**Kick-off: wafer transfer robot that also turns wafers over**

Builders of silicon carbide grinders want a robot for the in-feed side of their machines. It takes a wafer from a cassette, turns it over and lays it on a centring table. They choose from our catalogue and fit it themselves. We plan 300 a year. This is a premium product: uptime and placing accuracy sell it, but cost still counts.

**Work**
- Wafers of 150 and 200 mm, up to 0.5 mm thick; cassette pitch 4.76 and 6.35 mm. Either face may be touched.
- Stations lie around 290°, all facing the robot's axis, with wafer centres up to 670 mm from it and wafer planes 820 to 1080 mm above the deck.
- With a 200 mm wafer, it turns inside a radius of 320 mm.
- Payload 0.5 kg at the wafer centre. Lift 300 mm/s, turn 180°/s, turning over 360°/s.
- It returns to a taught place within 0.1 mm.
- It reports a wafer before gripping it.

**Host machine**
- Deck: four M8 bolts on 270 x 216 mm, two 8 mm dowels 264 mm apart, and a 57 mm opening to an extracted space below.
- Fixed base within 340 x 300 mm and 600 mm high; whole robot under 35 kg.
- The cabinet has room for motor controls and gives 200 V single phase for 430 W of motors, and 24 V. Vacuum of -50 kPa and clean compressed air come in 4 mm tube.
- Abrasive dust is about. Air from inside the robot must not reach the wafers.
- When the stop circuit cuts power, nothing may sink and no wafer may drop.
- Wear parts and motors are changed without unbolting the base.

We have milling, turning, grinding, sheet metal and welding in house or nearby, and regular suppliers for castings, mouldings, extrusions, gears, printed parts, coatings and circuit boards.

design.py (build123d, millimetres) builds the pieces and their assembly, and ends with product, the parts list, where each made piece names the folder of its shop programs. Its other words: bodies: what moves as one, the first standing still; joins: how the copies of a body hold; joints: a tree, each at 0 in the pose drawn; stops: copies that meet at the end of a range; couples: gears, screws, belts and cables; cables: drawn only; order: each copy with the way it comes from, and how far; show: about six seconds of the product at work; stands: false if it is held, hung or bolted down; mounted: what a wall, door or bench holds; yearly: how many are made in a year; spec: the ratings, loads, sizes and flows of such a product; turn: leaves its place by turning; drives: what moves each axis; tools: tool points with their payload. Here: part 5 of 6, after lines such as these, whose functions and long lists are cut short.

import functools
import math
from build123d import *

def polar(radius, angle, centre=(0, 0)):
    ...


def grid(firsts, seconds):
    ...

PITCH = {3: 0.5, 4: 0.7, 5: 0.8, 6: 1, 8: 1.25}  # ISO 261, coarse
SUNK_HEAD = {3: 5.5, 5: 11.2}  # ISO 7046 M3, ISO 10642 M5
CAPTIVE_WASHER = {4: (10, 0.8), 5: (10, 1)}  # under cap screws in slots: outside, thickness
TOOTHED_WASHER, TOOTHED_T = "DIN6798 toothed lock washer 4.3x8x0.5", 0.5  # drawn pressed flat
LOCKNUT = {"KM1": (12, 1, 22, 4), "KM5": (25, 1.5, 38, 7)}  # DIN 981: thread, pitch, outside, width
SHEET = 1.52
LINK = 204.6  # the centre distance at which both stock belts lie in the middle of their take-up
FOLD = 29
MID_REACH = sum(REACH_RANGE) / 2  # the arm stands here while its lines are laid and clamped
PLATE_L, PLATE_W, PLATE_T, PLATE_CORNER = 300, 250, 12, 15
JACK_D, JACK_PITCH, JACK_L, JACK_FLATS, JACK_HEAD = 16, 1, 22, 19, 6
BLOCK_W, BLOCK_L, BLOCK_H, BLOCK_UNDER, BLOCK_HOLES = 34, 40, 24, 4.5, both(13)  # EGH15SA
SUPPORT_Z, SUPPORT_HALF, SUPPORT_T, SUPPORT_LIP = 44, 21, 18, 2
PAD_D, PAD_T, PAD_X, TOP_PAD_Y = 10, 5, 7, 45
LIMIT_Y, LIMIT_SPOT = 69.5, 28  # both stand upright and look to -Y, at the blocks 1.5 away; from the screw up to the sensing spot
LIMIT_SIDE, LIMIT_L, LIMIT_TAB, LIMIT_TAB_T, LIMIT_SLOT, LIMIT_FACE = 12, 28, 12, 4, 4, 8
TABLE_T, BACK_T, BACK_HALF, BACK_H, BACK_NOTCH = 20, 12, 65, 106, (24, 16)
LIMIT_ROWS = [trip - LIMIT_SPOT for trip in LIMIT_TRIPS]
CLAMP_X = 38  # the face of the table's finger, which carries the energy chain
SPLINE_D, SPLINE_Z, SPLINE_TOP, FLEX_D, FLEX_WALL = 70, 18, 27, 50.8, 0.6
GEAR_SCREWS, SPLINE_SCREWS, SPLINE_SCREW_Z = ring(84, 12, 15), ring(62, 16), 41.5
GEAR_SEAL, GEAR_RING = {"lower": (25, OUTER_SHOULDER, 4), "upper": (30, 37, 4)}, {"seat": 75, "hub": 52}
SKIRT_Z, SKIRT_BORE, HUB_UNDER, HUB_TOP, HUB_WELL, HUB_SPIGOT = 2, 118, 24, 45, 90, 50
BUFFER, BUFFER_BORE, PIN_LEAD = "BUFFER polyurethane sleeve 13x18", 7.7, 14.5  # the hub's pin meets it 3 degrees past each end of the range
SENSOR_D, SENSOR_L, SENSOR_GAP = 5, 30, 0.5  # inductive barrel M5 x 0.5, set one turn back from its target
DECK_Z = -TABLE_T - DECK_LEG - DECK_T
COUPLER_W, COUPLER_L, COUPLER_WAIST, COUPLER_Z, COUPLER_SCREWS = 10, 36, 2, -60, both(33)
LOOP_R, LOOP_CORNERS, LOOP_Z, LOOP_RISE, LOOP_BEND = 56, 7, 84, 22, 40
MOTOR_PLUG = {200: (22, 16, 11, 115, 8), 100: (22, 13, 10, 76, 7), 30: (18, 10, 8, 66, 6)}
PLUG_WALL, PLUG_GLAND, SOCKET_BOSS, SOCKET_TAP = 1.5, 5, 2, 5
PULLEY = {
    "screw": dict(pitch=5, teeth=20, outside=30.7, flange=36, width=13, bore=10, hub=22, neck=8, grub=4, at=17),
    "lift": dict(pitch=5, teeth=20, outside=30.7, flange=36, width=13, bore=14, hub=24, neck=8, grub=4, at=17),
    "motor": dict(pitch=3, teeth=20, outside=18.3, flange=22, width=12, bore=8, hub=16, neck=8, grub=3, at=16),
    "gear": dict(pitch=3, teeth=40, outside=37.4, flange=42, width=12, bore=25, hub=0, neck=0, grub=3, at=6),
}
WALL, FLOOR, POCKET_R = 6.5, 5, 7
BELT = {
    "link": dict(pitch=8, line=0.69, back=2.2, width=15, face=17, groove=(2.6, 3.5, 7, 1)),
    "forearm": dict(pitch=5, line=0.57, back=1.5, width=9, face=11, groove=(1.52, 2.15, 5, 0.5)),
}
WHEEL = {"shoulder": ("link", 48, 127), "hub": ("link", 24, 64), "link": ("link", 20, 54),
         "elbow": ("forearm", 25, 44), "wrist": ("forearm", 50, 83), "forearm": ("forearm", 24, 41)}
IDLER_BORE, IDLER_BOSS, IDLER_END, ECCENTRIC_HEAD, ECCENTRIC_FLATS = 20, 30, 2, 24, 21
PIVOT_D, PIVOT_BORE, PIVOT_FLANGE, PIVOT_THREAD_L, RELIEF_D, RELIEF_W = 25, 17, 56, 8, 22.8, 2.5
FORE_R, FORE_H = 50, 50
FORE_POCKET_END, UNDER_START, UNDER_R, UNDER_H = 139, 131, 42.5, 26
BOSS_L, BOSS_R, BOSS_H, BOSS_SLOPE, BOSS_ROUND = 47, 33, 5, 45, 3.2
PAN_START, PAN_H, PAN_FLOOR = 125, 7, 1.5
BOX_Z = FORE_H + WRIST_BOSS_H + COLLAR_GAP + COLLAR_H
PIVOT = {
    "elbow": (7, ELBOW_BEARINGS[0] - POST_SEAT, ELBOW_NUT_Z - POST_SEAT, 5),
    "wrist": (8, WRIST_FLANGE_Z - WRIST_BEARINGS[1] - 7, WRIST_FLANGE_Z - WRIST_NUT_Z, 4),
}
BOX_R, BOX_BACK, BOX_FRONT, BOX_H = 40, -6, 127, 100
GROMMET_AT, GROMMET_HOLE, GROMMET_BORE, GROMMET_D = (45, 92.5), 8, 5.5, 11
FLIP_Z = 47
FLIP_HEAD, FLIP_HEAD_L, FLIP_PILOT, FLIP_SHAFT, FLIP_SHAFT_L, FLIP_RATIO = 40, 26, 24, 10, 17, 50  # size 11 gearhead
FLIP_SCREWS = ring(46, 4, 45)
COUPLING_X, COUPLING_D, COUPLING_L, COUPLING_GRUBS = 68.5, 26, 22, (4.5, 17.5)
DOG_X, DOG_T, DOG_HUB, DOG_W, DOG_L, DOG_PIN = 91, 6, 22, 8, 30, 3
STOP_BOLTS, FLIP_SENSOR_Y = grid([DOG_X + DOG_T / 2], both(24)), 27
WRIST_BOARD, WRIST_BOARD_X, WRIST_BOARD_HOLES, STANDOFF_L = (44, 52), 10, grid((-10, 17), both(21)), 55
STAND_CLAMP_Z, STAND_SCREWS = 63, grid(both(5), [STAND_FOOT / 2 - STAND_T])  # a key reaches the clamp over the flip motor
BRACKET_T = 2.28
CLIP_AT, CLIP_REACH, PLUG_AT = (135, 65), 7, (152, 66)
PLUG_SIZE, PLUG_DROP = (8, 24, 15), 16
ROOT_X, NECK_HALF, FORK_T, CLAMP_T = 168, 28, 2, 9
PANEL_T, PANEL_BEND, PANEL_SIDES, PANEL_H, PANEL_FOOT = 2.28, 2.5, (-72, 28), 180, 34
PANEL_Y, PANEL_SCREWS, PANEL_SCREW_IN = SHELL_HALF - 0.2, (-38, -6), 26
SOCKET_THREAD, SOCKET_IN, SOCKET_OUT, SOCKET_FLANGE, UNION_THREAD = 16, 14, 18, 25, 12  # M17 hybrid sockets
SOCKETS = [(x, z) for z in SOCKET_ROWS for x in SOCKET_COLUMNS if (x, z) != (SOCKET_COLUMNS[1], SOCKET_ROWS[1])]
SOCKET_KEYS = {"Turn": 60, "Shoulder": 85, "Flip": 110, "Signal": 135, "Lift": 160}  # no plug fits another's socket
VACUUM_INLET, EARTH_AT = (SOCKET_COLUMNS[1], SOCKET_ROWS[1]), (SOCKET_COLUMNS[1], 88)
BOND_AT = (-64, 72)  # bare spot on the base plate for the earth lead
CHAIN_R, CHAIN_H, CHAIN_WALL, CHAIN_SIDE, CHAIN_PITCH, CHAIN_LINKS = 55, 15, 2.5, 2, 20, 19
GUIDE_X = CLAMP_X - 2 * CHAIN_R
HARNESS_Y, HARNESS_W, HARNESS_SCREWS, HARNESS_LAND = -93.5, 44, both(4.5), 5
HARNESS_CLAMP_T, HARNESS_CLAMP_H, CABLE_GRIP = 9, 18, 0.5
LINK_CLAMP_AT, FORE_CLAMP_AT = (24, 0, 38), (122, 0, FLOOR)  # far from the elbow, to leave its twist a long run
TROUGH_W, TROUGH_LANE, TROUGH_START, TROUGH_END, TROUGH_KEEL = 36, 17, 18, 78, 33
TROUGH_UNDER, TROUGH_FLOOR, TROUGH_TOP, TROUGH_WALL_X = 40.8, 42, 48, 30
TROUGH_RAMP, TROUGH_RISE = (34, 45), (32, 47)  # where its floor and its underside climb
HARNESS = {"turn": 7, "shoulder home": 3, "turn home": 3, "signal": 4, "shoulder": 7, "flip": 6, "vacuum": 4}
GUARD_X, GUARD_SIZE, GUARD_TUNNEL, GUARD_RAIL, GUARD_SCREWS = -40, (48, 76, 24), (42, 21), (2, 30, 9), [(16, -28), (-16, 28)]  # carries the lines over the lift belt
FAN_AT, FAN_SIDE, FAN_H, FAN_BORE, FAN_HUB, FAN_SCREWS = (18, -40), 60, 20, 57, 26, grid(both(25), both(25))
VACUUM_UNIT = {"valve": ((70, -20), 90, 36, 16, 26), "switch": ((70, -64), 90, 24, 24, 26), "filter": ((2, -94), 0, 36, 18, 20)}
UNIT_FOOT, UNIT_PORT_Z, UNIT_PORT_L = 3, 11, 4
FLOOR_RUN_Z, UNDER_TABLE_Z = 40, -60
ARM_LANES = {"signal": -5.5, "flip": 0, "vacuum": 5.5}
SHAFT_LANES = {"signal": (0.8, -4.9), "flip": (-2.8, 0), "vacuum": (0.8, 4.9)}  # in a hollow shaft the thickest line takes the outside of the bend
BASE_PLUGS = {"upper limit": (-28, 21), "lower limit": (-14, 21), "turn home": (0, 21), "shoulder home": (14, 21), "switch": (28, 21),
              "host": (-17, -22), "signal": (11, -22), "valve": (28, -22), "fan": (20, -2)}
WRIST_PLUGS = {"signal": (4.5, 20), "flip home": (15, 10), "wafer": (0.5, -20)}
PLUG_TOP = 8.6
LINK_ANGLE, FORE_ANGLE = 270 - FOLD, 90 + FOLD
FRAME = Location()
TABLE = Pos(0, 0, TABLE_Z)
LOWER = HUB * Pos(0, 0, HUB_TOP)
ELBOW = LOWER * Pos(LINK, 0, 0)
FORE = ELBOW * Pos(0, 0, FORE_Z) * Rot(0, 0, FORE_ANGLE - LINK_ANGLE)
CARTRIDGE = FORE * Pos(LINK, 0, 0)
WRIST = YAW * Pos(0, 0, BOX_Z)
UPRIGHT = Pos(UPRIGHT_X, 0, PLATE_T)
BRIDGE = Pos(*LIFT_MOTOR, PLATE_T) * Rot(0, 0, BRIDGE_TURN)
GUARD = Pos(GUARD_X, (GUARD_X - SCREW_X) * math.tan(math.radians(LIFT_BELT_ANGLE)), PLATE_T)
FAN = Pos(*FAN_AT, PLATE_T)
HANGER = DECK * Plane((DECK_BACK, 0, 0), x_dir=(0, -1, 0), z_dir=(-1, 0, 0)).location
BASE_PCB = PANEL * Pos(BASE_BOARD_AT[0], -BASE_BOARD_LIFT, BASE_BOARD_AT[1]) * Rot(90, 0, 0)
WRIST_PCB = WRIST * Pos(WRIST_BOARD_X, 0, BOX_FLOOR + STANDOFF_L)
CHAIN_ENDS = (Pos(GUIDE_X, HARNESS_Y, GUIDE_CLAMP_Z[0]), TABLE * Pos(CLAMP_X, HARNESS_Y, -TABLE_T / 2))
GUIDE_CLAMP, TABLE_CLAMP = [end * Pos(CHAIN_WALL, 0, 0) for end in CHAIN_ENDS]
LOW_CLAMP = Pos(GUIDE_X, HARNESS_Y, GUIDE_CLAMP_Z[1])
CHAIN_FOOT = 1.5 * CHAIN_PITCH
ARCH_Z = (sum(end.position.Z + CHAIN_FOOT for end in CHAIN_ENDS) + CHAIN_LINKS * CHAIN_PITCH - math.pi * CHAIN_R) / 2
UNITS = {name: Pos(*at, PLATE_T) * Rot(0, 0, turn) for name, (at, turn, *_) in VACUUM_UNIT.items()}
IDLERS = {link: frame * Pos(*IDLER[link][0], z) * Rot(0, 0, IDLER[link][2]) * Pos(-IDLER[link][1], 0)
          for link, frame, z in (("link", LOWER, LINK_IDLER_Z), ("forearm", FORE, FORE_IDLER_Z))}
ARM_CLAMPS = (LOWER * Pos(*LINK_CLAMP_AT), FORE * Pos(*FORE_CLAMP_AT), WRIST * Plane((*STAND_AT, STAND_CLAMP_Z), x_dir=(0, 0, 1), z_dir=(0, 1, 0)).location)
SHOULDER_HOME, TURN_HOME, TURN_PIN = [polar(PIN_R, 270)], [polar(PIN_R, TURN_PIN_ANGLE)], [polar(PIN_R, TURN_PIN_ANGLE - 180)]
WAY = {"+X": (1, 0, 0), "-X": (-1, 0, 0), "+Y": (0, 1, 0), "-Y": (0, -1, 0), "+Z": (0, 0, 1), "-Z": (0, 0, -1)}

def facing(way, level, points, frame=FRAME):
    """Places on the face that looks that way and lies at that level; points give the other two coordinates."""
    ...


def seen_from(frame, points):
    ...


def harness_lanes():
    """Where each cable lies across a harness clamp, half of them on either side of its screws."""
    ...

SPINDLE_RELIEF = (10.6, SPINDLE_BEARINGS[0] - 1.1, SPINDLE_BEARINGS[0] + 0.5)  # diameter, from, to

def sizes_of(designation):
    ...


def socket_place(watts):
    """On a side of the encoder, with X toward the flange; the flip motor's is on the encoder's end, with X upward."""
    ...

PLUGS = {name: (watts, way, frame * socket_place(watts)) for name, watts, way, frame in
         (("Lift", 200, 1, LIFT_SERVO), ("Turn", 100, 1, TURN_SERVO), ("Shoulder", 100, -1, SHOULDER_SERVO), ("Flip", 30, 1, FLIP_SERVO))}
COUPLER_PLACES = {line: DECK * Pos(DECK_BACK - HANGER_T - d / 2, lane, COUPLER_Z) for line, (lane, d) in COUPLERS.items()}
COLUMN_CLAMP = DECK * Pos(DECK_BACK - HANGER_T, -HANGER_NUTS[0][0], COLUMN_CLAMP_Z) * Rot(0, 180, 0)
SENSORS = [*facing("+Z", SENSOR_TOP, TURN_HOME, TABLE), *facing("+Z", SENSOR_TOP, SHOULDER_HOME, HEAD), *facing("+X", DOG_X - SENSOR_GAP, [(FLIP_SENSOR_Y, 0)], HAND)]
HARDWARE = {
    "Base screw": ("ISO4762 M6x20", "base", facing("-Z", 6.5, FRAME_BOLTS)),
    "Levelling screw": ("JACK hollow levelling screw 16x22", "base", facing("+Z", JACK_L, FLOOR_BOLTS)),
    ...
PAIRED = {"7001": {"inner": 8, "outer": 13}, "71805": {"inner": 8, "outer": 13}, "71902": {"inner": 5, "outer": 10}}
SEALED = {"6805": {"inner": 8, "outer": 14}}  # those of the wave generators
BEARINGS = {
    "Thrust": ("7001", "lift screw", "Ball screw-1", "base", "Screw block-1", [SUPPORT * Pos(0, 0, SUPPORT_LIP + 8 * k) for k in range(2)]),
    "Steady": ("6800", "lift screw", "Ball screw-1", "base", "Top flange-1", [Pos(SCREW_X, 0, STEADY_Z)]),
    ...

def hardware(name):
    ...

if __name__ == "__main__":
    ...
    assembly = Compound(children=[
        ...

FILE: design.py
        *hardware("Turn hub pin"),  # Turn hub pin
        *hardware("Sleeve screw"),  # Sleeve screw
        *hardware("Column foot screw"),  # Column foot screw
        *hardware("Column head screw"),  # Column head screw
        *hardware("Shoulder seat O-ring"),  # Shoulder seat O-ring
        *hardware("Shoulder gear screw"),  # Shoulder gear screw
        *hardware("Shoulder stop pin"),  # Shoulder stop pin
        *hardware("Shoulder buffer"),  # Shoulder buffer
        *hardware("Shoulder sensor nut"),  # Shoulder sensor nut
        *hardware("Deck screw"),  # Deck screw
        *hardware("Deck clamp screw"),  # Deck clamp screw
        *hardware("Shoulder plate screw"),  # Shoulder plate screw
        *hardware("Shoulder motor screw"),  # Shoulder motor screw
        *hardware("Shoulder plug screw"),  # Shoulder plug screw
        *hardware("Coupler plate screw"),  # Coupler plate screw
        *hardware("Coupler clamp screw"),  # Coupler clamp screw
        *hardware("Coupler clamp nut"),  # Coupler clamp nut
        *hardware("Column clamp nut"),  # Column clamp nut
        *hardware("Column clamp screw"),  # Column clamp screw
        *hardware("Fixed pulley screw"),  # Fixed pulley screw
        *hardware("Fixed pulley dowel"),  # Fixed pulley dowel
        *hardware("Post bush"),  # Post bush
        *hardware("Shoulder pinion set screw"),  # Shoulder pinion set screw
        *hardware("Shoulder pulley set screw"),  # Shoulder pulley set screw
        *hardware("Shoulder hub O-ring"),  # Shoulder hub O-ring
        *hardware("Shoulder spline screw"),  # Shoulder spline screw
        *hardware("Shoulder hub pin"),  # Shoulder hub pin
        *hardware("Link screw"),  # Link screw
        *hardware("Link dowel"),  # Link dowel
        *hardware("Elbow post screw"),  # Elbow post screw
        *hardware("Trough insert"),  # Trough insert
        *hardware("Trough screw"),  # Trough screw
        *hardware("Hatch screw"),  # Hatch screw
        *hardware("Link clamp screw"),  # Link clamp screw
        *hardware("Elbow bush"),  # Elbow bush
        *hardware("Link idler screw"),  # Link idler screw
        *hardware("Link cover screw"),  # Link cover screw
        *hardware("Elbow key"),  # Elbow key
        *hardware("Elbow locknut"),  # Elbow locknut
        *hardware("Forearm screw"),  # Forearm screw
        *hardware("Hub flange screw"),  # Hub flange screw
        *hardware("Forearm clamp screw"),  # Forearm clamp screw
        *hardware("Elbow retainer screw"),  # Elbow retainer screw
        *hardware("Wrist retainer screw"),  # Wrist retainer screw
        *hardware("Wrist housing screw"),  # Wrist housing screw
        *hardware("Forearm idler screw"),  # Forearm idler screw
        *hardware("Forearm cover screw"),  # Forearm cover screw
        *hardware("Pan screw"),  # Pan screw
        *hardware("Wrist key"),  # Wrist key
        *hardware("Wrist locknut"),  # Wrist locknut
        *hardware("Wrist flange screw"),  # Wrist flange screw
        *hardware("Wrist bush"),  # Wrist bush
        *hardware("Box screw"),  # Box screw
        *hardware("Box dowel"),  # Box dowel
        *hardware("Wall screw"),  # Wall screw
        *hardware("Bulkhead dowel"),  # Bulkhead dowel
        *hardware("Lid post screw"),  # Lid post screw
        *hardware("Stand screw"),  # Stand screw
        *hardware("Wrist clamp screw"),  # Wrist clamp screw
        *hardware("Flip stop bolt"),  # Flip stop bolt
        *hardware("Flip stop nut"),  # Flip stop nut
        *hardware("Gearhead screw"),  # Gearhead screw
        *hardware("Flip plug screw"),  # Flip plug screw
        *hardware("Flip sensor nut"),  # Flip sensor nut
        *hardware("Spindle retainer screw"),  # Spindle retainer screw
        *hardware("Amplifier board screw"),  # Amplifier board screw
        *hardware("Wrap screw"),  # Wrap screw
        *hardware("Bracket screw"),  # Bracket screw
        *hardware("Clip screw"),  # Clip screw
        *hardware("Plug screw"),  # Plug screw
        *hardware("Bracket nut"),  # Bracket nut
        *hardware("Rear lid screw"),  # Rear lid screw
        *hardware("Front lid screw"),  # Front lid screw
        *hardware("Spindle locknut"),  # Spindle locknut
        *hardware("Dog pin"),  # Dog pin
        *hardware("Gearhead set screw"),  # Gearhead set screw
        *hardware("Spindle set screw"),  # Spindle set screw
        *hardware("Holder set screw"),  # Holder set screw
        *hardware("Fork screw"),  # Fork screw
        *hardware("Fork dowel"),  # Fork dowel
        *hardware("Port O-ring"),  # Port O-ring
    ])

# ---------------------------------------------------------------- pieces

ALUMINIUM, SHEET_ALUMINIUM, STAINLESS, TURNED_STAINLESS = "aluminium 6061-T6", "aluminium 5052-H32", "stainless steel 304", "stainless steel 303"
MADE = {
    (ALUMINIUM, "aluminium"): [
        "Upright", "Front post", "Screw block", "Motor bridge", "Carriage table", "Carriage back", "Motor plate", "Turn hub", "Column", "Column head",
        "Shoulder deck", "Shoulder hub", "Shoulder pulley", "Lower link", "Elbow hub", "Elbow pulley", "Pivot retainer", "Spindle retainer", "Forearm",
        "Wrist pan", "Wrist housing", "Wrist pulley", "Wrist collar", "Box floor", "Bulkhead", "Front wall", "Lid post", "Flip dog", "Fork holder",
        "Clamp plate", "Carriage cheek", "Clamp stand"],
    ("aluminium 7075-T6", "aluminium"): ["Fork"],
    (ALUMINIUM, "black paint"): ["Base plate", "Top flange"],
    (SHEET_ALUMINIUM, "black paint"): ["Shell", "Window shell"],
    (SHEET_ALUMINIUM, "aluminium"): [
        "Link cover", "Elbow cover", "Elbow hatch", "Forearm cover", "Box wrap", "Box lid", "Harness guide", "Coupler plate", "Hub flange", "Wrist flange"],
    (STAINLESS, "stainless steel"): ["Connector panel", "Elbow flange", "Cable bracket", "Channel cover"],
    (TURNED_STAINLESS, "stainless steel"): [
        "Elbow post", "Wrist shaft", "Flip spindle", "Eccentric", "Link eccentric", "Elbow inner spacer", "Elbow outer spacer", "Wrist inner spacer",
        "Wrist outer spacer", "Spindle inner spacer", "Spindle outer spacer"],
    ("alloy steel 42CrMo4", "nickel"): ["Shoulder post"],  # bought as quenched and tempered bar
    ("acetal (POM)", "white plastic"): ["Cable sleeve"],
    ("PA12", "black plastic"): ["Harness clamp", "Arm clamp", "Coupler clamp", "Belt guard", "Cable trough"],
    ("FR4", "green plastic"): ["Junction board", "Amplifier board"],
}


def thread(male, d, pitch, place, low, high):
    return {"male": male, "d": d, "pitch": pitch, "from": list((place * Pos(0, 0, high)).position), "to": list((place * Pos(0, 0, low)).position)}


def tapped(places, size, depth):
    return [thread(False, size, PITCH[size], place, -depth, 0) for place in places]


def bought(name, material, finish, grams, threads=(), **more):
    return {"bought": name, "material": material, "finish": finish, "grams": grams, **({"threads": list(threads)} if threads else {}), **more}


def bought_pulley(which, grams, kind=""):
    pulley = PULLEY[which]
    radius = (pulley["hub"] or pulley["outside"]) / 2
    hole = tapped(facing("+X", radius, [(0, pulley["at"])]), pulley["grub"], radius - pulley["bore"] / 2)
    return bought(f"timing pulley HTD {pulley['pitch']}M, {pulley['teeth']} teeth, bore {pulley['bore']}{kind}", "aluminium", "aluminium", grams, hole)


def bought_belt(name, grams):
    return bought(f"timing belt {name}", "rubber", "black rubber", grams, flexible=True)


def bought_hardware(designation):
    kind = designation.split()[0]
    if kind == "ISO7046":
        d, length = sizes_of(designation)
        return bought(f"countersunk cross-recess screw {designation}", "stainless steel", "stainless steel", round(0.05 * length + 0.1, 1),
                      [thread(True, d, PITCH[d], FRAME, -length, (d - SUNK_HEAD[d]) / 2)])
    if kind == "SEMS":
        d, length = sizes_of(designation)
        return bought(f"socket cap screw {designation.split()[1]} with captive washer", "steel", "steel", round(d * d * (length + 3 * d) / 180, 1),
                      [thread(True, d, PITCH[d], FRAME, CAPTIVE_WASHER[d][1] - length, 0)])
    if kind == "ISO8734":
        d, length = sizes_of(designation)
        return bought(f"hardened dowel pin {designation}", "steel", "steel", round(d * d * length / 162))
    if kind in LOCKNUT:
        d, pitch, _, width = LOCKNUT[kind]
        return bought(designation, "steel", "steel", 7 if kind == "KM1" else 28, [thread(False, d, pitch, FRAME, 0, width)])
    if kind == "BUSH":
        return bought(designation.removeprefix("BUSH "), "PA6", "black plastic", 0.6)
    if kind == "BUFFER":
        return bought(f"polyurethane buffer sleeve {BUFFER_BORE} x 13 x 18, 90 Shore A", "TPU", "yellow plastic", 2)
    if kind == "PAD":
        return bought(f"polyurethane buffer pad {PAD_D} x {PAD_T}, 90 Shore A", "TPU", "yellow plastic", 0.4)
    if kind == "JACK":
        return bought(f"hollow levelling screw M{JACK_D} x {JACK_PITCH}, for an M8 bolt", "steel", "steel", 35, [thread(True, JACK_D, JACK_PITCH, FRAME, -JACK_L, 0)])
    if kind in ("DIN6885", "DIN6798"):
        return bought(designation, "steel", "steel", round(math.prod(sizes_of(designation)) / 135, 1) if kind == "DIN6885" else 0.1)
    finish = "steel" if kind in ("ISO4762", "ISO4026") else "stainless steel"
    return {"bought": designation, **({"finish": finish} if kind.startswith("ISO") else {})}


def socket_thread(watts):
    return tapped([socket_place(watts) * Pos(0, 0, SOCKET_BOSS)], 3, SOCKET_BOSS + SOCKET_TAP)


LIFT_SERVO_NAME = "AC servo motor 200 W 200 V, 0.64 N m, with 24 V holding brake and absolute encoder"
SERVO_NAME = "AC servo motor 100 W 200 V, 0.32 N m, with absolute encoder"
FLIP_NAME = "servo gearmotor 30 W 48 V with absolute encoder and strain wave gearbox size 11, 50:1"
GEAR_NAME = "strain wave reducer size 20, 50:1, hat type, with sealed crossed roller bearing and long hollow input shaft, ground for seals"
GUIDE_NAME, BALL_SCREW_NAME = "linear guide EGR15 x 420 with two EGH15SA blocks", "ball screw 16 x 10 with flanged nut"
IDLER_NAME = {link: f"flanged toothed idler HTD {belt['pitch']}M, {WHEEL[link][1]} teeth, for a belt {belt['width']} wide, with bearings, bore {IDLER_BORE}"
              for link, belt in BELT.items()}
BOUGHT = {
    **{f"{use} socket": bought(f"M17 hybrid panel socket, 12 poles, coding {code}, 250 V 9 A", "brass", "nickel", 28, [thread(True, SOCKET_THREAD, 1, FRAME, -12, 0)])
       for code, use in enumerate(SOCKET_KEYS, 1)},
    **{f"{use} plug": bought(f"keyed plug of the {watts} W servo motor's hybrid cable, {'forward' if way > 0 else 'rearward'} outlet", "PBT", "black plastic", 5)
       for use, (watts, way, _) in PLUGS.items()},
    "Flip coupler": bought("keyed flat in-line hybrid plug and socket 10 x 8, 8 poles, 60 V 8 A", "PBT", "black plastic", 8),
    "Signal coupler": bought("M8 in-line plug and socket, 4 poles", "PBT", "black plastic", 6),
    "Home coupler": bought("M8 in-line plug and socket, 3 poles", "PBT", "black plastic", 6),
    "Tube coupler": bought("push-in union for 4 mm tube", "PBT", "light grey plastic", 3),
    "Chain end": bought(f"energy chain 10 x 40 inside, radius {CHAIN_R}, {CHAIN_LINKS} links, with end brackets", "PA6", "black plastic", 45),  # each with half of the links
    "Exhaust fan": bought("fan 60 x 60 x 20 with finger guards, 24 V 2 W, 40 m3/h", "PBT", "black plastic", 55),
    "Vacuum inlet": bought("bulkhead union for 4 mm tube", "brass", "nickel", 14, [thread(True, UNION_THREAD, 1, FRAME, -12, 0)]),
    "Vacuum valve": bought("latching 3/2 vacuum solenoid valve 24 V 1 W", "PBT", "light grey plastic", 45),
    "Vacuum switch": bought("digital vacuum switch 24 V, 0 to -101 kPa", "PBT", "dark grey plastic", 35),
    "Vacuum filter": bought("in-line vacuum filter for 4 mm tube", "PC", "white plastic", 15),
    "Rail": bought(GUIDE_NAME, "steel", "steel", 525),
    "Rail block": bought(GUIDE_NAME, "steel", "steel", 90, tapped(facing("+X", BLOCK_H, grid(BLOCK_HOLES, [0])), 4, 6)),
    "Limit sensor": bought("inductive proximity sensor 12 x 12, side sensing, 24 V, range 4 mm", "PBT", "black plastic", 10),
    "Home sensor": bought("inductive proximity sensor M5 for all metals, 24 V, range 1 mm", "stainless steel", "stainless steel", 5, [thread(True, SENSOR_D, 0.5, FRAME, -SENSOR_L, 0)]),
    "Ball screw": bought(BALL_SCREW_NAME, "steel", "steel", 700, [thread(True, 12, 1, Pos(0, 0, SUPPORT_Z + SUPPORT_LIP), -7, 1)]),
    "Ball nut": bought(BALL_SCREW_NAME, "steel", "steel", 200),
    "Screw pulley": bought_pulley("screw", 30, " with keyway"),
    "Lift pulley": bought_pulley("lift", 28, " with keyway"),
    "Gear pulley": bought_pulley("gear", 20),
    "Motor pulley": bought_pulley("motor", 10),
    "Shoulder motor pulley": bought_pulley("motor", 10, ", one flange"),
    "Lift belt": bought_belt("HTD 450-5M-9", 16),
    "Turn belt": bought_belt("HTD 276-3M-9", 6),
    "Shoulder belt": bought_belt("HTD 162-3M-9", 4),
    "Link belt": bought_belt("HTD 704-8M-15, steel cord", 70),
    "Forearm belt": bought_belt("HTD 600-5M-9, steel cord", 22),
    "Lift motor stator": bought(LIFT_SERVO_NAME, "aluminium", "black paint", 600),
    "Lift motor rotor": bought(LIFT_SERVO_NAME, "steel", "steel", 220),
    "Lift brake": bought(LIFT_SERVO_NAME, "steel", "dark grey paint", 400),
    "Lift encoder": bought(LIFT_SERVO_NAME, "PBT", "red plastic", 80, socket_thread(200)),
    "Servo stator": bought(SERVO_NAME, "aluminium", "black paint", 340),
    "Servo rotor": bought(SERVO_NAME, "steel", "steel", 100),
    "Servo encoder": bought(SERVO_NAME, "PBT", "red plastic", 40, socket_thread(100)),
    "Flexspline": bought(GEAR_NAME, "steel", "steel", 80),
    "Crossed roller outer ring": bought(GEAR_NAME, "steel", "steel", 230),
    "Crossed roller inner ring": bought(GEAR_NAME, "steel", "steel", 250, tapped(facing("+Z", SPLINE_Z, SPLINE_SCREWS), 3, 11)),
    "Circular spline": bought(GEAR_NAME, "steel", "steel", 110),
    "Wave generator": bought(GEAR_NAME, "steel", "steel", 170),
    **{f"{where.title()} gear seal": bought("radial shaft seal {} x {} x {}".format(*sizes), "rubber NBR", "black rubber", 3) for where, sizes in GEAR_SEAL.items()},
    "Idler sleeve": bought(IDLER_NAME["forearm"], "steel", "steel", 20),
    "Idler roller": bought(IDLER_NAME["forearm"], "aluminium", "aluminium", 18),
    "Link idler sleeve": bought(IDLER_NAME["link"], "steel", "steel", 34),
    "Link idler roller": bought(IDLER_NAME["link"], "aluminium", "aluminium", 62),
    "Tube clip": bought("P-clip for 4 mm tube", "PA6", "black plastic", 0.3),
    "Sensor plug": bought("keyed wire-to-wire plug and socket, 4 poles, with mounting lug", "PA6", "white plastic", 3),
    "Grommet": bought("cable grommet 5.5 x 8 for 1.5 mm sheet", "rubber EPDM", "black rubber", 0.3),
    "Wall fitting": bought("bulkhead elbow for 4 mm tube", "brass", "nickel", 9, [thread(True, 8, 0.75, FRAME, -SHEET, 11)]),
    "Fitting nut": bought("panel nut M8 x 0.75", "brass", "nickel", 2, [thread(False, 8, 0.75, FRAME, 0, 7)]),
    "Hand fitting": bought("swivel elbow M5 for 4 mm tube", "brass", "nickel", 6, [thread(True, 5, PITCH[5], FRAME, -3.5, 0)]),
    "Board standoff": bought("hexagon standoff M3 x 55, male and female", "brass", "nickel", 11,
                             [thread(True, 3, PITCH[3], FRAME, -6, 0), *tapped([Pos(0, 0, STANDOFF_L)], 3, 7)]),
    "Flip motor stator": bought(FLIP_NAME, "aluminium", "black paint", 110),
    "Flip motor rotor": bought(FLIP_NAME, "steel", "steel", 30),
    "Flip encoder": bought(FLIP_NAME, "PBT", "red plastic", 20, socket_thread(30)),
    "Flip wave generator": bought(FLIP_NAME, "steel", "steel", 20),
    "Flip gearhead": bought(FLIP_NAME, "aluminium", "aluminium", 110, tapped(facing("+Z", 0, FLIP_SCREWS), 3, 8)),
    "Flip output": bought(FLIP_NAME, "steel", "steel", 35),
    "Coupling": bought("all-metal Oldham coupling 26 x 22, bores 10, rated 10 N m", "steel", "steel", 72,
                       tapped(facing("-X", -COUPLING_D / 2, grid([0], COUPLING_GRUBS)), 4, (COUPLING_D - FLIP_SHAFT) / 2)),
    "Spindle seal": bought("lip seal 18 x 26 x 4", "rubber FKM", "black rubber", 2),
    "Wafer sensor": bought("flat capacitive wafer sensor, one electrode in a guard, with film lead", "PET", "dark brown plastic", 1),
}

PIECES = {name: {"folder": name.lower().replace(" ", "_"), "material": material, "finish": finish} for (material, finish), names in MADE.items() for name in names}
PIECES.update(BOUGHT)

PIECES.update({name: bought_hardware(designation) for name, (designation, _, _) in HARDWARE.items()})
for name, (number, *_) in BEARINGS.items():
    for which in ("inner", "outer"):
        if number in PAIRED:
            piece = bought(f"sealed angular contact ball bearing {number}, matched for light preload", "steel", "steel", PAIRED[number][which])
        elif number in SEALED:
            piece = bought(f"sealed ball bearing {number}-2RS", "steel", "steel", SEALED[number][which])
        else:
            piece = {"bought": f"BEARING {number}"}
        PIECES[f"{name} bearing {which} ring"] = piece
for name, which in (("Elbow post", "elbow"), ("Wrist shaft", "wrist")):
    PIECES[name]["threads"] = [thread(True, PIVOT_D, LOCKNUT["KM5"][1], Pos(0, 0, PIVOT[which][2]), -0.5, PIVOT_THREAD_L)]
PIECES["Flip spindle"]["threads"] = [thread(True, *LOCKNUT["KM1"][:2], FRAME, DOG_X + DOG_T, SPINDLE_RELIEF[1])]


# ---------------------------------------------------------------- bodies and joins


def copies(name, count):
    return [f"{name}-{k + 1}" for k in range(count)]


def named(*names):
    """Copy names; a name without a number is the first copy."""
    return [name if name[-1].isdigit() or name[0] == "@" else f"{name}-1" for name in names]


def every(name):
    return copies(name, len(HARDWARE[name][2]))


COUPLER_NAMES = [f"{line} coupler" for line in ("Flip", "Tube", "Signal", "Home")]
BODIES = {
    "base": named("Base plate"),
    "lift screw": named("Ball screw", "Screw pulley"),
    "lift rotor": named("Lift motor rotor", "Lift pulley"),
    "carriage": named("Carriage table", "Carriage back", "Ball nut", *copies("Rail block", 4), "Harness clamp-2", "Flexspline", "Crossed roller outer ring",
                      "Motor plate", "Servo stator", "Servo encoder", "Turn plug", "Turn belt", "Home sensor", *copies("Carriage cheek", 2), "Chain end-2",
                      "Lower gear seal"),
    "turn wave": named("Wave generator", "Gear pulley"),
    "turn rotor": named("Servo rotor", "Motor pulley"),
    "column": named("Column", "Turn hub", "Crossed roller inner ring", "Circular spline", "Cable sleeve", "Column head", "Flexspline-2", "Crossed roller outer ring-2",
                    "Shoulder deck", "Motor plate-2", "Servo stator-2", "Servo encoder-2", "Shoulder belt", "Home sensor-2", "Shoulder post", "Shoulder pulley",
                    "Shoulder plug", "Coupler plate", "Coupler clamp", *COUPLER_NAMES, "Harness clamp-4", "Upper gear seal", "Lower gear seal-2"),
    "shoulder wave": named("Wave generator-2", "Gear pulley-2"),
    "shoulder rotor": named("Servo rotor-2", "Shoulder motor pulley"),
    "lower link": named("Lower link", "Shoulder hub", "Crossed roller inner ring-2", "Circular spline-2", "Link cover", "Elbow cover", "Link belt", "Link eccentric",
                        "Link idler sleeve", "Arm clamp", "Elbow post", "Elbow inner spacer", "Elbow pulley", "Elbow flange", "Elbow hatch", "Cable trough", "Upper gear seal-2"),
    "link idler": named("Link idler roller"),
    "forearm": named("Forearm", "Elbow hub", "Elbow outer spacer", *copies("Pivot retainer", 2), "Forearm cover", "Wrist pan", "Forearm belt", "Eccentric",
                     "Idler sleeve", "Arm clamp-2", "Wrist housing", "Wrist outer spacer", "Hub flange"),
    "forearm idler": named("Idler roller"),
    "wrist": named("Box floor", "Wrist shaft", "Wrist inner spacer", "Wrist pulley", "Wrist collar", "Bulkhead", "Front wall", *copies("Lid post", 2), "Box wrap", "Box lid",
                   "Cable bracket", "Tube clip", "Sensor plug", "Grommet", "Wall fitting", "Fitting nut", *copies("Board standoff", 4), "Amplifier board", "Flip motor stator",
                   "Flip encoder", "Flip gearhead", "Spindle outer spacer", "Spindle seal", "Spindle retainer-2", "Home sensor-3", "Wrist flange", "Flip plug",
                   "Clamp stand", "Arm clamp-3"),
    "flip rotor": named("Flip motor rotor", "Flip wave generator"),
    "hand": named("Fork", "Flip output", "Coupling", "Flip dog", "Flip spindle", "Spindle inner spacer", "Fork holder", "Hand fitting", "Channel cover", "Wafer sensor", "Clamp plate"),
}
for name, (_, body, _) in HARDWARE.items():
    BODIES[body] += every(name)

JOINS = [named("Channel cover", "Fork") + ["glue"], named("Wafer sensor", "Fork") + ["glue"], named("Spindle seal", "Front wall") + ["press"],
         named("Shoulder post", "Shoulder deck") + ["clamp"]]
JOINS += [named(seal, seat) + ["press"] for seal, seat in
          (("Lower gear seal-1", "Carriage table"), ("Upper gear seal-1", "Turn hub"), ("Lower gear seal-2", "Column head"), ("Upper gear seal-2", "Shoulder hub"))]
# The single bearings' outer rings are pressed in, and their inner rings pushed on; only the steady bearing's slides on its journal
for name, (number, inner_body, shaft, outer_body, housing, places) in BEARINGS.items():
    for which, body, seat in (("inner", inner_body, shaft), ("outer", outer_body, housing)):
        BODIES[body] += copies(f"{name} bearing {which} ring", len(places))
        JOINS += [[copy, seat, "press"] for copy in copies(f"{name} bearing {which} ring", len(places)) if number not in PAIRED and (name, which) != ("Steady", "inner")]
for name, seat, how in (
    ("Base dowel", "Upright", "press"), ("Flange dowel", "Upright", "press"), ("Back dowel", "Carriage back", "press"), ("Turn stop pin", "Carriage table", "press"),
    ("Turn hub pin", "Turn hub", "press"), ("Shoulder stop pin", "Column head", "press"), ("Shoulder hub pin", "Shoulder hub", "press"),
    ("Fixed pulley dowel", "Shoulder post", "press"), ("Link dowel", "Shoulder hub", "press"),
    ("Box dowel", "Wrist shaft", "press"), ("Bulkhead dowel", "Bulkhead", "press"), ("Fork dowel", "Fork holder", "press"),
    ("Post bush", "Shoulder pulley", "press"), ("Elbow bush", "Elbow post", "press"), ("Wrist bush", "Wrist shaft", "press"),
    ("Turn buffer", "Turn stop pin", "press"), ("Dog pin", "Flip dog", "press"), ("Guide nut", "Harness guide", "press"),
    ("Column clamp nut", "Coupler plate", "press"), ("Trough insert", "Cable trough", "press"),
    ("Panel standoff", "Connector panel", "press"), ("Lower pad", "Screw block", "glue"), ("Upper pad", "Top flange", "glue"),
):
    JOINS += [[copy, f"{seat}-1", how] for copy in every(name)]
JOINS += [[buffer, pin, "press"] for buffer, pin in zip(every("Shoulder buffer"), every("Shoulder stop pin"))]


# ---------------------------------------------------------------- order of assembly

UP, DOWN, FRONT, REAR, FAR, NEAR = (WAY[way] for way in ("+Z", "-Z", "+X", "-X", "+Y", "-Y"))


def along(frame, move):
    return [round(value, 4) for value in (frame * Pos(*move)).position - frame.position]


def put(way, travel, *names):
    return {"put": named(*names), "from": list(way), "travel": travel}


def first(*names):
    return {"put": named(*names)}


def led(name, *moves):
    return {"put": named(name), "path": [list(move) for move in moves]}


def wound(belt):
    return {"put": named(belt), "in_place": "wound"}  # an endless belt is slipped over its pulleys while slack


def group(name, *steps):
    return {"group": name, "steps": list(steps)}


def fit(*names, sense=1):
    """Steps that drive screws, nuts and pins along their own axes."""
    steps = []
    for name in names:
        ways = {}
        for copy, place in zip(every(name), HARDWARE[name][2]):
            ways.setdefault(tuple(along(place, (0, 0, sense))), []).append(copy)
        steps += [put(way, sizes_of(HARDWARE[name][0])[-1] + 12, *same) for way, same in ways.items()]
    return steps


def bearing(name, way, number=1):
    return put(way, 55, f"{name} bearing outer ring-{number}", f"{name} bearing inner ring-{number}")


def pair(name, way):
    """Two bearings with their spacers between them."""
    order = (1, 2) if way == UP else (2, 1)
    return [bearing(name, way, order[0]), put(way, 55, f"{name} outer spacer"), put(way, 55, f"{name} inner spacer"), bearing(name, way, order[1])]


def gear(axis, k):
    """A tube anvil backs the lower bearing's inner ring while the wave generator is pressed in; the seal follows over the shaft."""
    return [bearing(f"{axis} lower", UP), *fit(f"{axis} seat O-ring"),
            put(UP, 80, *[f"{part}-{k}" for part in ("Flexspline", "Crossed roller outer ring", "Crossed roller inner ring", "Circular spline", "Wave generator")]),
            *fit(f"{axis} gear screw"), put(DOWN, 30, f"Lower gear seal-{k}"), put(DOWN, 20, f"Gear pulley-{k}"),
            *fit(f"{axis} pulley set screw", f"{axis} stop pin", f"{axis} buffer"), put(DOWN, 35, f"Home sensor-{k}"), *fit(f"{axis} sensor nut")]


def hub_seals(axis, k):
    """The bearing and the seals in an output hub; grease keeps the O-ring in its well."""
    return [bearing(f"{axis} upper", DOWN), put(DOWN, 40, f"Upper gear seal-{k}"), put(DOWN, 35, f"{axis} hub O-ring")]


def servo(axis, k, way, pulley):
    """A motor with its plate and pulley, which comes that way."""
    back = [-value for value in way]
    return [group(f"{axis} motor", first(f"Servo stator-{k}", f"Servo rotor-{k}", f"Servo encoder-{k}"), put(back, 35, f"Motor plate-{k}"), *fit(f"{axis} motor screw"),
                  put(back, 25, pulley), *fit(f"{axis} pinion set screw")),
            put(way, 60, f"@{axis} motor")]


def plug(name):
    return [put(along(PLUGS[name][2], (0, 0, 1)), 15, f"{name} plug"), *fit(f"{name} plug screw")]


def key(name):
    return led(name, along(HARDWARE[name][2][0], (6, 0, 0)), (0, 0, -40))


def idler(link, sleeve, roller, pin):
    """A link's idler, which is pushed sideways into its belt."""
    return [{"put": named(sleeve, roller), "path": [along(IDLERS[link.lower()], (0, 5, 0)), [0, 0, 50]]}, put(UP, 50, pin), *fit(f"{link} idler screw")]


def lay_lines(where, k, *moves):
    """The arm's lines are drawn in this far and clamped, untwisted, with the arm turned to MID_REACH."""
    return [led(f"Arm clamp-{k}", *moves), *fit(f"{where} clamp screw")]


# The carriage's back is pushed with its shoulder against the blocks while its screws are tightened.
# The shoulder drive is plugged and clamped 220 mm above the column's rim, on the service loop, and then lowered.
ORDER = [
    first("Upright"),
    put(FRONT, 30, "Rail-1", "Rail block-1", "Rail block-2"), put(FRONT, 30, "Rail-2", "Rail block-3", "Rail block-4"), *fit("Rail screw"),
    put(FRONT, 30, "Limit sensor-1", "Limit sensor-2"), *fit("Limit screw"),
    put(FRONT, 30, "Carriage back"), *fit("Block screw", "Back dowel"),
    group("turn drive", first("Carriage table"), *gear("Turn", 1),
          group("turn output", first("Turn hub"), *hub_seals("Turn", 1), *fit("Turn hub pin")),
          put(UP, 80, "@turn output"), *fit("Turn spline screw"), put(UP, 90, "Cable sleeve"), *fit("Sleeve screw"),
          put(UP, 60, "Column"), *fit("Column foot screw"), *servo("Turn", 1, UP, "Motor pulley"), wound("Turn belt"), *fit("Turn plate screw"), *plug("Turn")),
    led("@turn drive", (0, 0, -10), (60, 0, 0)), *fit("Back screw"), put(NEAR, 60, "Carriage cheek-1"), put(FAR, 30, "Carriage cheek-2"), *fit("Cheek screw"),
    put(DOWN, 540, "Ball screw", "Ball nut"), *fit("Ball nut screw"),
    group("screw support", first("Screw block"), bearing("Thrust", UP, 1), bearing("Thrust", UP, 2), put(UP, 30, "Spindle retainer-1"),
          *fit("Support retainer screw"), *fit("Lower pad", sense=-1)),
    put(DOWN, 80, "@screw support"), *fit("Support screw"), put(DOWN, 40, "Screw locknut"), key("Screw key"), put(DOWN, 30, "Screw pulley"), *fit("Screw pulley set screw"),
    group("floor", first("Base plate"), put(UP, 30, "Vacuum valve", "Vacuum switch", "Vacuum filter", "Exhaust fan"),
          *fit("Vacuum unit screw", "Fan screw", "Bond washer", "Bond screw")),
    *fit("Base dowel"), put(DOWN, 50, "@floor"), put(FRONT, 60, "Front post"), *fit("Base screw"),
    group("lift drive", first("Lift motor stator", "Lift motor rotor", "Lift brake", "Lift encoder"), key("Lift key"), put(DOWN, 30, "Lift pulley"), *fit("Lift pulley set screw"),
          put(DOWN, 40, "Motor bridge"), *fit("Lift motor screw")),
    put(along(BRIDGE, (1, 0, 0)), 120, "@lift drive"), wound("Lift belt"), *fit("Bridge screw"), *plug("Lift"),
    led("Belt guard", (0, 0, 30), (0, 100, 0)), *fit("Guard screw"),
    group("guide", first("Harness guide"), *fit("Guide nut")), put(NEAR, 60, "@guide"), *fit("Guide screw"),
    put(NEAR, 60, *copies("Chain end", 2)), put(NEAR, 60, *copies("Harness clamp", 3)), *fit("Guide clamp screw", "Table clamp screw"),
    group("panel", first("Connector panel"), *fit("Panel standoff", sense=-1), put(FAR, 30, *[f"{use} socket" for use in SOCKET_KEYS], "Vacuum inlet"),
          *fit("Socket nut", "Inlet nut", "Earth screw", "Earth washer", "Earth nut", "Earth lug washer", "Earth lug nut"), put(NEAR, 20, "Junction board"), *fit("Junction board screw")),
    put(FAR, 60, "@panel"), *fit("Panel screw"),
    *fit("Flange dowel"),
    group("top", first("Top flange"), bearing("Steady", DOWN), *fit("Upper pad", sense=-1)),
    put(UP, 220, "@top"), *fit("Flange screw"),
    group("shoulder drive", first("Column head"), *gear("Shoulder", 2), wound("Shoulder belt"), put(DOWN, 30, "Shoulder deck"), *fit("Deck screw"),
          *servo("Shoulder", 2, DOWN, "Shoulder motor pulley"), *fit("Shoulder plate screw"), *plug("Shoulder"),
          group("shoulder output", first("Shoulder hub"), bearing("Post", DOWN), *hub_seals("Shoulder", 2), *fit("Shoulder hub pin")),
          put(UP, 60, "@shoulder output"), *fit("Shoulder spline screw"), put(UP, 120, "Shoulder post"), *fit("Deck clamp screw"),
          group("hanger", first("Coupler plate"), *fit("Column clamp nut")), put(DOWN, 120, "@hanger"), *fit("Coupler plate screw"),
          put(along(HANGER, (0, 0, 1)), 60, *COUPLER_NAMES), put(along(HANGER, (0, 0, 1)), 60, "Coupler clamp", "Harness clamp-4"),
          *fit("Coupler clamp screw", "Coupler clamp nut", "Column clamp screw")),
    put(UP, 220, "@shoulder drive"), *fit("Column head screw"),
    *fit("Link dowel"), put(UP, 50, "Lower link"), *fit("Link screw", "Fixed pulley dowel"), put(UP, 40, "Shoulder pulley"), *fit("Fixed pulley screw", "Post bush"),
    group("elbow post", first("Elbow post"), *fit("Elbow bush")), put(UP, 50, "@elbow post"), *fit("Elbow post screw"),
    group("elbow", first("Elbow hub"), *pair("Elbow", UP), put(UP, 15, "Pivot retainer-1"), *fit("Elbow retainer screw"), put(DOWN, 15, "Hub flange"), *fit("Hub flange screw")),
    put(UP, 90, "@elbow"), wound("Link belt"), *idler("Link", "Link idler sleeve", "Link idler roller", "Link eccentric"),
    group("trough", first("Cable trough"), *fit("Trough insert")), put(UP, 30, "@trough"), *fit("Trough screw"), *lay_lines("Link", 1, (0, 0, 50)),
    led("Link cover", (0, 0, 1.7), along(LOWER, (-60, 0, 0)), (0, 0, 60)), led("Elbow cover", (0, 0, 1.7), along(LOWER, (70, 0, 0))), *fit("Link cover screw"),
    put(UP, 60, "Forearm"), *fit("Forearm screw"), led("Elbow key", along(ELBOW, (5, 0, 0)), (0, 0, 60)), put(UP, 60, "Elbow pulley"),
    wound("Forearm belt"), put(UP, 40, "Elbow flange"), put(UP, 40, "Elbow locknut"),
    group("wrist pivot", first("Wrist housing"), *pair("Wrist", UP), put(UP, 15, "Pivot retainer-2"), *fit("Wrist retainer screw"), put(UP, 70, "Wrist shaft"),
          put(FRONT, 50, "Wrist key"), put(DOWN, 30, "Wrist pulley"), put(DOWN, 20, "Wrist locknut"), *fit("Box dowel", "Wrist bush")),
    put(UP, 60, "@wrist pivot"), *fit("Wrist housing screw"), put(DOWN, 15, "Wrist flange"), *fit("Wrist flange screw"),
    *idler("Forearm", "Idler sleeve", "Idler roller", "Eccentric"), *lay_lines("Forearm", 2, (0, 0, 50)), put(DOWN, 10, "Elbow hatch"), *fit("Hatch screw"),
    put(DOWN, 10, "Wrist pan"), *fit("Pan screw"), put(UP, 30, "Forearm cover"), *fit("Forearm cover screw"), put(UP, 30, "Wrist collar"),
    group("flip unit", first("Box floor"), put(UP, 20, "Lid post-1", "Lid post-2", "Clamp stand"),
          *fit("Lid post screw", "Stand screw", "Flip stop nut", "Flip stop bolt"),
          group("flip drive", first("Bulkhead"), *fit("Bulkhead dowel", sense=-1),
                put(REAR, 30, "Flip gearhead", "Flip output", "Flip wave generator", "Flip motor stator", "Flip motor rotor", "Flip encoder"),
                *fit("Gearhead screw"), put(FRONT, 20, "Coupling"), *fit("Gearhead set screw"), put(FRONT, 35, "Home sensor-3"), put(FRONT, 25, "Flip sensor nut")),
          put(UP, 100, "@flip drive"),
          group("spindle", first("Front wall"), *pair("Spindle", REAR), put(REAR, 15, "Spindle retainer-2"), *fit("Spindle retainer screw"),
                put(FRONT, 60, "Flip spindle"), put(REAR, 30, "Spindle locknut"), put(FRONT, 50, "Spindle seal"), put(REAR, 20, "Flip dog"), *fit("Dog pin")),
          put(FRONT, 60, "@spindle"), *fit("Wall screw", "Spindle set screw")),
    put(UP, 30, "@flip unit"), *fit("Box screw"), *lay_lines("Wrist", 3, (0, 6, 0), (0, 0, 50)), *plug("Flip"),
    put(UP, 100, *copies("Board standoff", 4)), put(UP, 40, "Amplifier board"), *fit("Amplifier board screw"),
    group("wrap", first("Box wrap"), put(FAR, 25, "Wall fitting"), put(NEAR, 25, "Fitting nut", "Grommet")),
    put(UP, 110, "@wrap"), *fit("Wrap screw"),
    group("bracket", first("Cable bracket"), put(NEAR, 20, "Tube clip", "Sensor plug"), *fit("Clip screw", "Plug screw", "Bracket nut")),
    put(NEAR, 20, "@bracket"), *fit("Bracket screw"), put(UP, 20, "Box lid"), *fit("Rear lid screw", "Front lid screw"),
    group("fork", first("Fork"), put(UP, 10, "Channel cover", "Wafer sensor")),
    group("hand", first("Fork holder"), put(REAR, 15, "Hand fitting"), *fit("Fork dowel", "Port O-ring"), put(UP, 20, "@fork"), put(UP, 20, "Clamp plate"), *fit("Fork screw")),
    put(FRONT, 30, "@hand"), *fit("Holder set screw"),
    put(NEAR, 150, "Shell"), put(FAR, 150, "Window shell"), *fit("Shell screw", "Levelling nut", "Levelling screw"),
]


# ---------------------------------------------------------------- cables


def leg(body, frame, *points, bend=None):
    return [(body, (frame * Pos(*point)).position, bend) for point in points]


def cable(d, finish, *legs):
    """A cable along straight legs, bent at each corner to a little over three diameters, unless the leg names its bend."""
    nodes = [node for part in legs for node in part]
    ways = [(b[1] - a[1]).normalized() for a, b in zip(nodes, nodes[1:])]
    through = [(*nodes[0][:2], ways[0])]
    for (body, corner, bend), before, after in zip(nodes[1:], ways, ways[1:]):
        reach = (bend or 3.1 * d) * math.tan(math.radians(before.get_angle(after)) / 2)
        through += [(body, corner - before * reach, before), (body, corner + after * reach, after)] if reach > 0.3 else [(body, corner, after)]
    through.append((*nodes[-1][:2], ways[-1]))
    return {"d": d, "finish": finish, "through": [[body, [round(v, 2) for v in point], [round(v, 4) for v in way]] for body, point, way in through]}


def from_socket(k, *points):
    x, z = SOCKETS[k]
    return leg("base", FRAME, (x, PANEL_Y - SOCKET_IN, PLATE_T + z), *points)


def from_plug(name, out):
    return leg("base", BASE_PCB, (*BASE_PLUGS[name], PLUG_TOP), (*BASE_PLUGS[name], PLUG_TOP + out))


def down_from_plug(name, out, x, z):
    nodes = from_plug(name, out)
    return nodes + leg("base", FRAME, (x, nodes[-1][1].Y, z))


def to_motor(body, name, out):
    watts, way, place = PLUGS[name]
    length, _, height, *_ = MOTOR_PLUG[watts]
    return leg(body, place, *[(way * (length / 2 + PLUG_GLAND + step), 0, height / 2) for step in (out, 0)])


def to_coupler(line, side, out):
    return leg("column", COUPLER_PLACES[line], (0, 0, side * (COUPLER_L / 2 + out)), (0, 0, side * COUPLER_L / 2))


def port(name, side, out=0):
    return leg("base", UNITS[name], (side * (VACUUM_UNIT[name][2] / 2 + UNIT_PORT_L + out), 0, UNIT_PORT_Z))


def over_guard(name):
    x, z = -harness_lanes()[name], GUARD_SIZE[2] + HARNESS[name] / 2
    return leg("base", GUARD, (x, 26, z), (x, -26, z))


def over_arch(lane, z):
    """Along the energy chain's middle line, from that height over one end link to the same over the other."""
    y, middle = HARNESS_Y + lane, CHAIN_H / 2
    return (leg("base", CHAIN_ENDS[0], (middle, lane, z))
            + leg("base", FRAME, (GUIDE_X + middle, y, ARCH_Z + CHAIN_R), (CLAMP_X + middle, y, ARCH_Z + CHAIN_R), bend=CHAIN_R - 0.5)
            + leg("carriage", CHAIN_ENDS[1], (middle, lane, z)))


def through_chain(name, foot=None):
    """From the floor up the guide, through the energy chain and down through the table's clamp; thin lines turn in above thick ones."""
    d, lane = HARNESS[name], harness_lanes()[name]
    lift, foot = (d - CABLE_GRIP) / 2, foot or ((GUIDE_X + GUARD_X - lane) / 2, HARNESS_Y + lane, FLOOR_RUN_Z)
    return (leg("base", FRAME, foot) + leg("base", LOW_CLAMP, (lift, lane, -16), (lift, lane, 16)) + leg("base", GUIDE_CLAMP, (lift, lane, -16), (lift, lane, 14))
            + over_arch(lane, 40) + leg("carriage", TABLE_CLAMP, (lift, lane, 14), (lift, lane, under_table(name) + TABLE_T / 2)))


def under_table(name):
    return UNDER_TABLE_Z + 2.5 * (max(HARNESS.values()) - HARNESS[name])


def up_column(name, x, y):
    """Under the table, through the turn gear's sleeve, round the service loop and through the column's clamp."""
    lane, z, lift, bend = harness_lanes()[name], under_table(name), (HARNESS[name] - CABLE_GRIP) / 2, 3.1 * max(HARNESS.values())
    coil = [(*polar(LOOP_R, math.degrees(math.atan2(y, x)) + 90 * k), LOOP_Z + LOOP_RISE * k) for k in range(LOOP_CORNERS)]
    return (leg("carriage", TABLE, (lane + 2, HARNESS_Y + lane, z), (x, y, z)) + leg("carriage", TABLE, (x, y, LOOP_Z - LOOP_RISE), coil[0], bend=bend)
            + leg("carriage", TABLE, *coil[1:3], bend=LOOP_BEND) + leg("column", TABLE, *coil[3:-1], bend=LOOP_BEND) + leg("column", TABLE, coil[-1])
            + leg("column", COLUMN_CLAMP, (lift, lane, 26), (lift, lane, -17), bend=bend))


def through_arm(name):
    """From its coupler up the shoulder post, along the lower link, up the elbow post, along the forearm and up the wrist shaft."""
    d, lane, (x, y) = HARNESS[name], ARM_LANES[name], SHAFT_LANES[name]
    lift, over, low, pan, high, easy = (d - CABLE_GRIP) / 2, TROUGH_FLOOR + d / 2, d / 2, PAN_FLOOR - PAN_H + d / 2, FORE_H - 1, 4.5 * d
    twist = FOLD + MID_REACH
    return (to_coupler(name, 1, 9)[::-1] + leg("column", LOWER * Rot(0, 0, twist), (x, y, DECK_Z - HUB_TOP - 10), (x, y, DECK_Z - HUB_TOP + 15))
            + leg("lower link", LOWER, (x, y, 0), (x, y, LINK_CLAMP_AT[2] + lift)) + leg("lower link", ARM_CLAMPS[0], (-7, lane, lift), (9, lane, lift))
            + leg("lower link", LOWER, (TROUGH_RAMP[1] - 2, lane, over))
            + leg("lower link", LOWER, (TROUGH_END + 11, lane, over), (118, lane, 13), (165, lane, low), (LINK - x, y, low), bend=easy)
            + leg("lower link", ELBOW, (-x, y, 40)) + leg("lower link", ELBOW * Rot(0, 0, FOLD), (-x, y, 62)) + leg("forearm", FORE, (x, -y, 14))
            + leg("forearm", FORE, (x, -y, high), (BOSS_L + 12, -lane, high), bend=easy)
            + leg("forearm", FORE, (FORE_CLAMP_AT[0] - 14, -lane, FLOOR + lift), (UNDER_START + 4, -lane, FLOOR + lift), (165, -lane, pan), (LINK - x, -y, pan), (LINK - x, -y, 25))
            + leg("wrist", CARTRIDGE * Rot(0, 0, 180 - twist), (x, y, BOX_Z - 15)))


def to_stand(name, low, *corners):
    """Out of the wrist shaft at that height, between the board's standoffs and up through the wrist's clamp."""
    x, y = seen_from(Rot(0, 0, FORE_ANGLE + 180 - FOLD - MID_REACH), [SHAFT_LANES[name]])[0]
    lane, lift = ARM_LANES[name], (HARNESS[name] - CABLE_GRIP) / 2
    return leg("wrist", WRIST, (x, y, low), *corners) + leg("wrist", ARM_CLAMPS[2], (-17, lane, lift))


def over_stand(name, z):
    return leg("wrist", ARM_CLAMPS[2], (z - STAND_CLAMP_Z, ARM_LANES[name], (HARNESS[name] - CABLE_GRIP) / 2))


def fan_lead(side, finish):
    x, y = BASE_PLUGS["fan"]
    return cable(1.5, finish, leg("base", BASE_PCB, (x + side, y, PLUG_TOP), (x + side, y, PLUG_TOP + 19)),
                 leg("base", Pos(side, 0, 0), (-10, 80, 50), (-21, 52, 46), (-21, -18, FLOOR_RUN_Z)), leg("base", FAN, (side - 40, side, 12), (-FAN_SIDE / 2, side, 12)))


def wrist_plug(name, z):
    x, y = WRIST_PLUGS[name]
    return leg("wrist", WRIST, (WRIST_BOARD_X + x, y, z)) + leg("wrist", WRIST_PCB, (x, y, PLUG_TOP))


PLUG_Z = PLUG_AT[1] - PLUG_DROP
CLIP_X, CLIP_Y = CLIP_AT[0] + CLIP_REACH, -BOX_R - BRACKET_T - 3.2
LEAD_Z = FORK_T / 2 + 1
JACKET_END = (138, -58, PLUG_Z - 8)

# Supply rails, all from the controller in the host's cabinet, which is left out:
#   200 V servo power: lift 1.6 A (4.8 peak), turn and shoulder 0.9 A (2.7 peak) each; 48 V for the flip, 2.2 A (6.6 peak).
#   5 V for each absolute encoder, 0.1 A, and 24 V 0.3 A for the lift brake, in the motor's own hybrid cable from its own drive.
#   24 V 0.5 A for sensors, valve and fan, by the host socket to the junction board, fused there.
# Lift, turn, shoulder and flip motors and encoders: one hybrid cable each, from sockets 5, 1, 2 and 3 to drives 1 to 4, with a keyed plug at the motor.
#   Each has four power cores and two screened encoder pairs: 0.5 mm2 and a brake pair in the lift's (8 across), 0.34 mm2 in the turn's and the shoulder's (7),
#   0.34 mm2 with thin 60 V insulation in the flip's (6). Such a core bears 4 A, and the peaks for their few seconds.
# Limit sensors, turn and shoulder home sensors, vacuum switch: a cable each to the junction board, and on to the controller's inputs.
# Vacuum valve: two coils, from two controller outputs through the junction board. Exhaust fan: from the junction board, whenever the 24 V is on.
# Wafer sensor and flip home sensor: to the amplifier board in the wrist, and by the signal cable to the junction board.
# The host's two-channel stop button and door switches remove the drives' torque and drop the brake.
# Earth: the stud takes the host's earth, the sockets' earth cores and a lead to the base plate. Each motor's case has its own earth core, which also earths
#   the carriage, the column and the wrist box that it is bolted to; seats and screw spots are masked from the coat. The sensor lead's outer screen earths the fork,
#   and through it the wafer, whose capacitance the sensor measures.
# The earth leads' ring terminals lie under the toothed washers and are not drawn
#   They are clamped untwisted with the turn at 0 and the arm at MID_REACH. Degrees each way, and free run: turn 165 on 740 mm, shoulder 55 on 185,
#   elbow 110 on 415, wrist 55 on 215; that is 300 a metre at the most.
# All are drawn in with their ends made up, thickest end first: through the turn's sleeve the shoulder's plug, then the flip's flat coupler, then the thin leads by their
#   board plugs and the tube; through the arm the flip's plug, straight up the elbow post by the open hatch. The column's loop lets the head rise 280 mm with all plugged in.
# The lift's and the flip's loops change their shape as the joint moves.
CABLES = [
    cable(CHAIN_H, "black plastic", over_arch(0, CHAIN_FOOT)),
    cable(3, "green rubber", leg("base", FRAME, (EARTH_AT[0], PANEL_Y - PANEL_T - 4, PLATE_T + EARTH_AT[1]), (EARTH_AT[0], 98, PLATE_T + EARTH_AT[1]),
                                 (BOND_AT[0], 90, PLATE_T + EARTH_AT[1]), (*BOND_AT, 35), (*BOND_AT, PLATE_T + TOOTHED_T + 4))),
    cable(MOTOR_PLUG[200][4], "orange rubber", from_socket(4, (SOCKETS[4][0], 64, PLATE_T + SOCKETS[4][1])), to_motor("base", "Lift", 10)),
    cable(HARNESS["turn"], "orange rubber", from_socket(0, (SOCKETS[0][0], 90, FLOOR_RUN_Z)), over_guard("turn"), through_chain("turn"), to_motor("carriage", "Turn", 116)),
    cable(HARNESS["shoulder"], "orange rubber", from_socket(1, (SOCKETS[1][0], 90, FLOOR_RUN_Z)), over_guard("shoulder"), through_chain("shoulder"),
          up_column("shoulder", 2.4, 4.2), to_motor("column", "Shoulder", 8)),
    cable(HARNESS["flip"], "orange rubber", from_socket(2, (SOCKETS[2][0], 90, FLOOR_RUN_Z), (-27, 60, FLOOR_RUN_Z)), over_guard("flip")[1:], through_chain("flip"),
          up_column("flip", -4.2, 2.8), to_coupler("flip", -1, 14)),
    cable(HARNESS["flip"], "orange rubber", through_arm("flip"), to_stand("flip", 14), over_stand("flip", 93), to_motor("wrist", "Flip", 32)),
    cable(HARNESS["signal"], "grey rubber", down_from_plug("signal", 13, -43, 50), over_guard("signal"), through_chain("signal"), up_column("signal", 1.2, -5.6), to_coupler("signal", -1, 14)),
    cable(HARNESS["signal"], "grey rubber", through_arm("signal"), to_stand("signal", 14, (6.5, -19, 24)), over_stand("signal", 79),
          leg("wrist", WRIST, (-2, -14, 80), (-2, 4, 88)), wrist_plug("signal", 92)),
    cable(HARNESS["shoulder home"], "grey rubber", down_from_plug("shoulder home", 17, -51, 50), over_guard("shoulder home"), through_chain("shoulder home"),
          up_column("shoulder home", 5.4, -2.2), to_coupler("shoulder home", -1, 14)),
    cable(HARNESS["shoulder home"], "grey rubber", to_coupler("shoulder home", 1, 9)[::-1], leg("column", SENSORS[1], (0, 0, -SENSOR_L - 15), (0, 0, -SENSOR_L))),
    cable(HARNESS["turn home"], "grey rubber", down_from_plug("turn home", 21, -46, 50), over_guard("turn home"), through_chain("turn home"),
          leg("carriage", TABLE, (20, -70, -42), (*TURN_HOME[0], -42)), leg("carriage", SENSORS[0], (0, 0, -SENSOR_L))),
    cable(6, "grey rubber", from_socket(3, (SOCKETS[3][0], 78, PLATE_T + SOCKETS[3][1])), from_plug("host", 21)[::-1]),
    fan_lead(-1, "red rubber"), fan_lead(1, "black rubber"),
    cable(3, "grey rubber", from_plug("lower limit", 14), leg("base", UPRIGHT, (24, 88, LIMIT_ROWS[0] + 55), (24, 88, LIMIT_ROWS[0] - 20),
          (10, LIMIT_Y, LIMIT_ROWS[0] - 20), (10, LIMIT_Y, LIMIT_ROWS[0] + LIMIT_TAB / 2))),

    cable(3, "grey rubber", from_plug("upper limit", 11), leg("base", UPRIGHT, (20, 88, 195), (-3, 76, 230), (-3, 76, LIMIT_ROWS[1] - 50),
          (10, LIMIT_Y, LIMIT_ROWS[1] - 20), (10, LIMIT_Y, LIMIT_ROWS[1] + LIMIT_TAB / 2))),
    cable(3, "grey rubber", down_from_plug("valve", 11, 1, FLOOR_RUN_Z + 14), leg("base", FRAME, (4, 45, FLOOR_RUN_Z + 14)),
          leg("base", UNITS["valve"], (0, 0, 44), (0, 0, VACUUM_UNIT["valve"][4]))),
    cable(3, "grey rubber", down_from_plug("switch", 15, -4, FLOOR_RUN_Z + 18), leg("base", FRAME, (-1, 42, FLOOR_RUN_Z + 18), (48, -4, FLOOR_RUN_Z + 18)),
          leg("base", UNITS["switch"], (7, 0, 48), (7, 0, VACUUM_UNIT["switch"][4]))),
    cable(3, "grey rubber", leg("wrist", WRIST, (DOG_X - SENSOR_GAP - SENSOR_L, FLIP_SENSOR_Y, FLIP_Z), (44, FLIP_SENSOR_Y, FLIP_Z), (44, FLIP_SENSOR_Y, 88)), wrist_plug("flip home", 88)),
    cable(5.5, "black rubber", wrist_plug("wafer", GROMMET_AT[1])[::-1],
          leg("wrist", WRIST, (GROMMET_AT[0], -20, GROMMET_AT[1]), (GROMMET_AT[0], -54, GROMMET_AT[1]), (78, -67, 81), (108, -66, 62), JACKET_END)),
    cable(2.2, "brown rubber", leg("wrist", WRIST, JACKET_END, (142, -56, PLUG_Z - 10), (PLUG_AT[0] - PLUG_SIZE[0] / 2, -52, PLUG_Z - 3))),  # its cores, out of the jacket
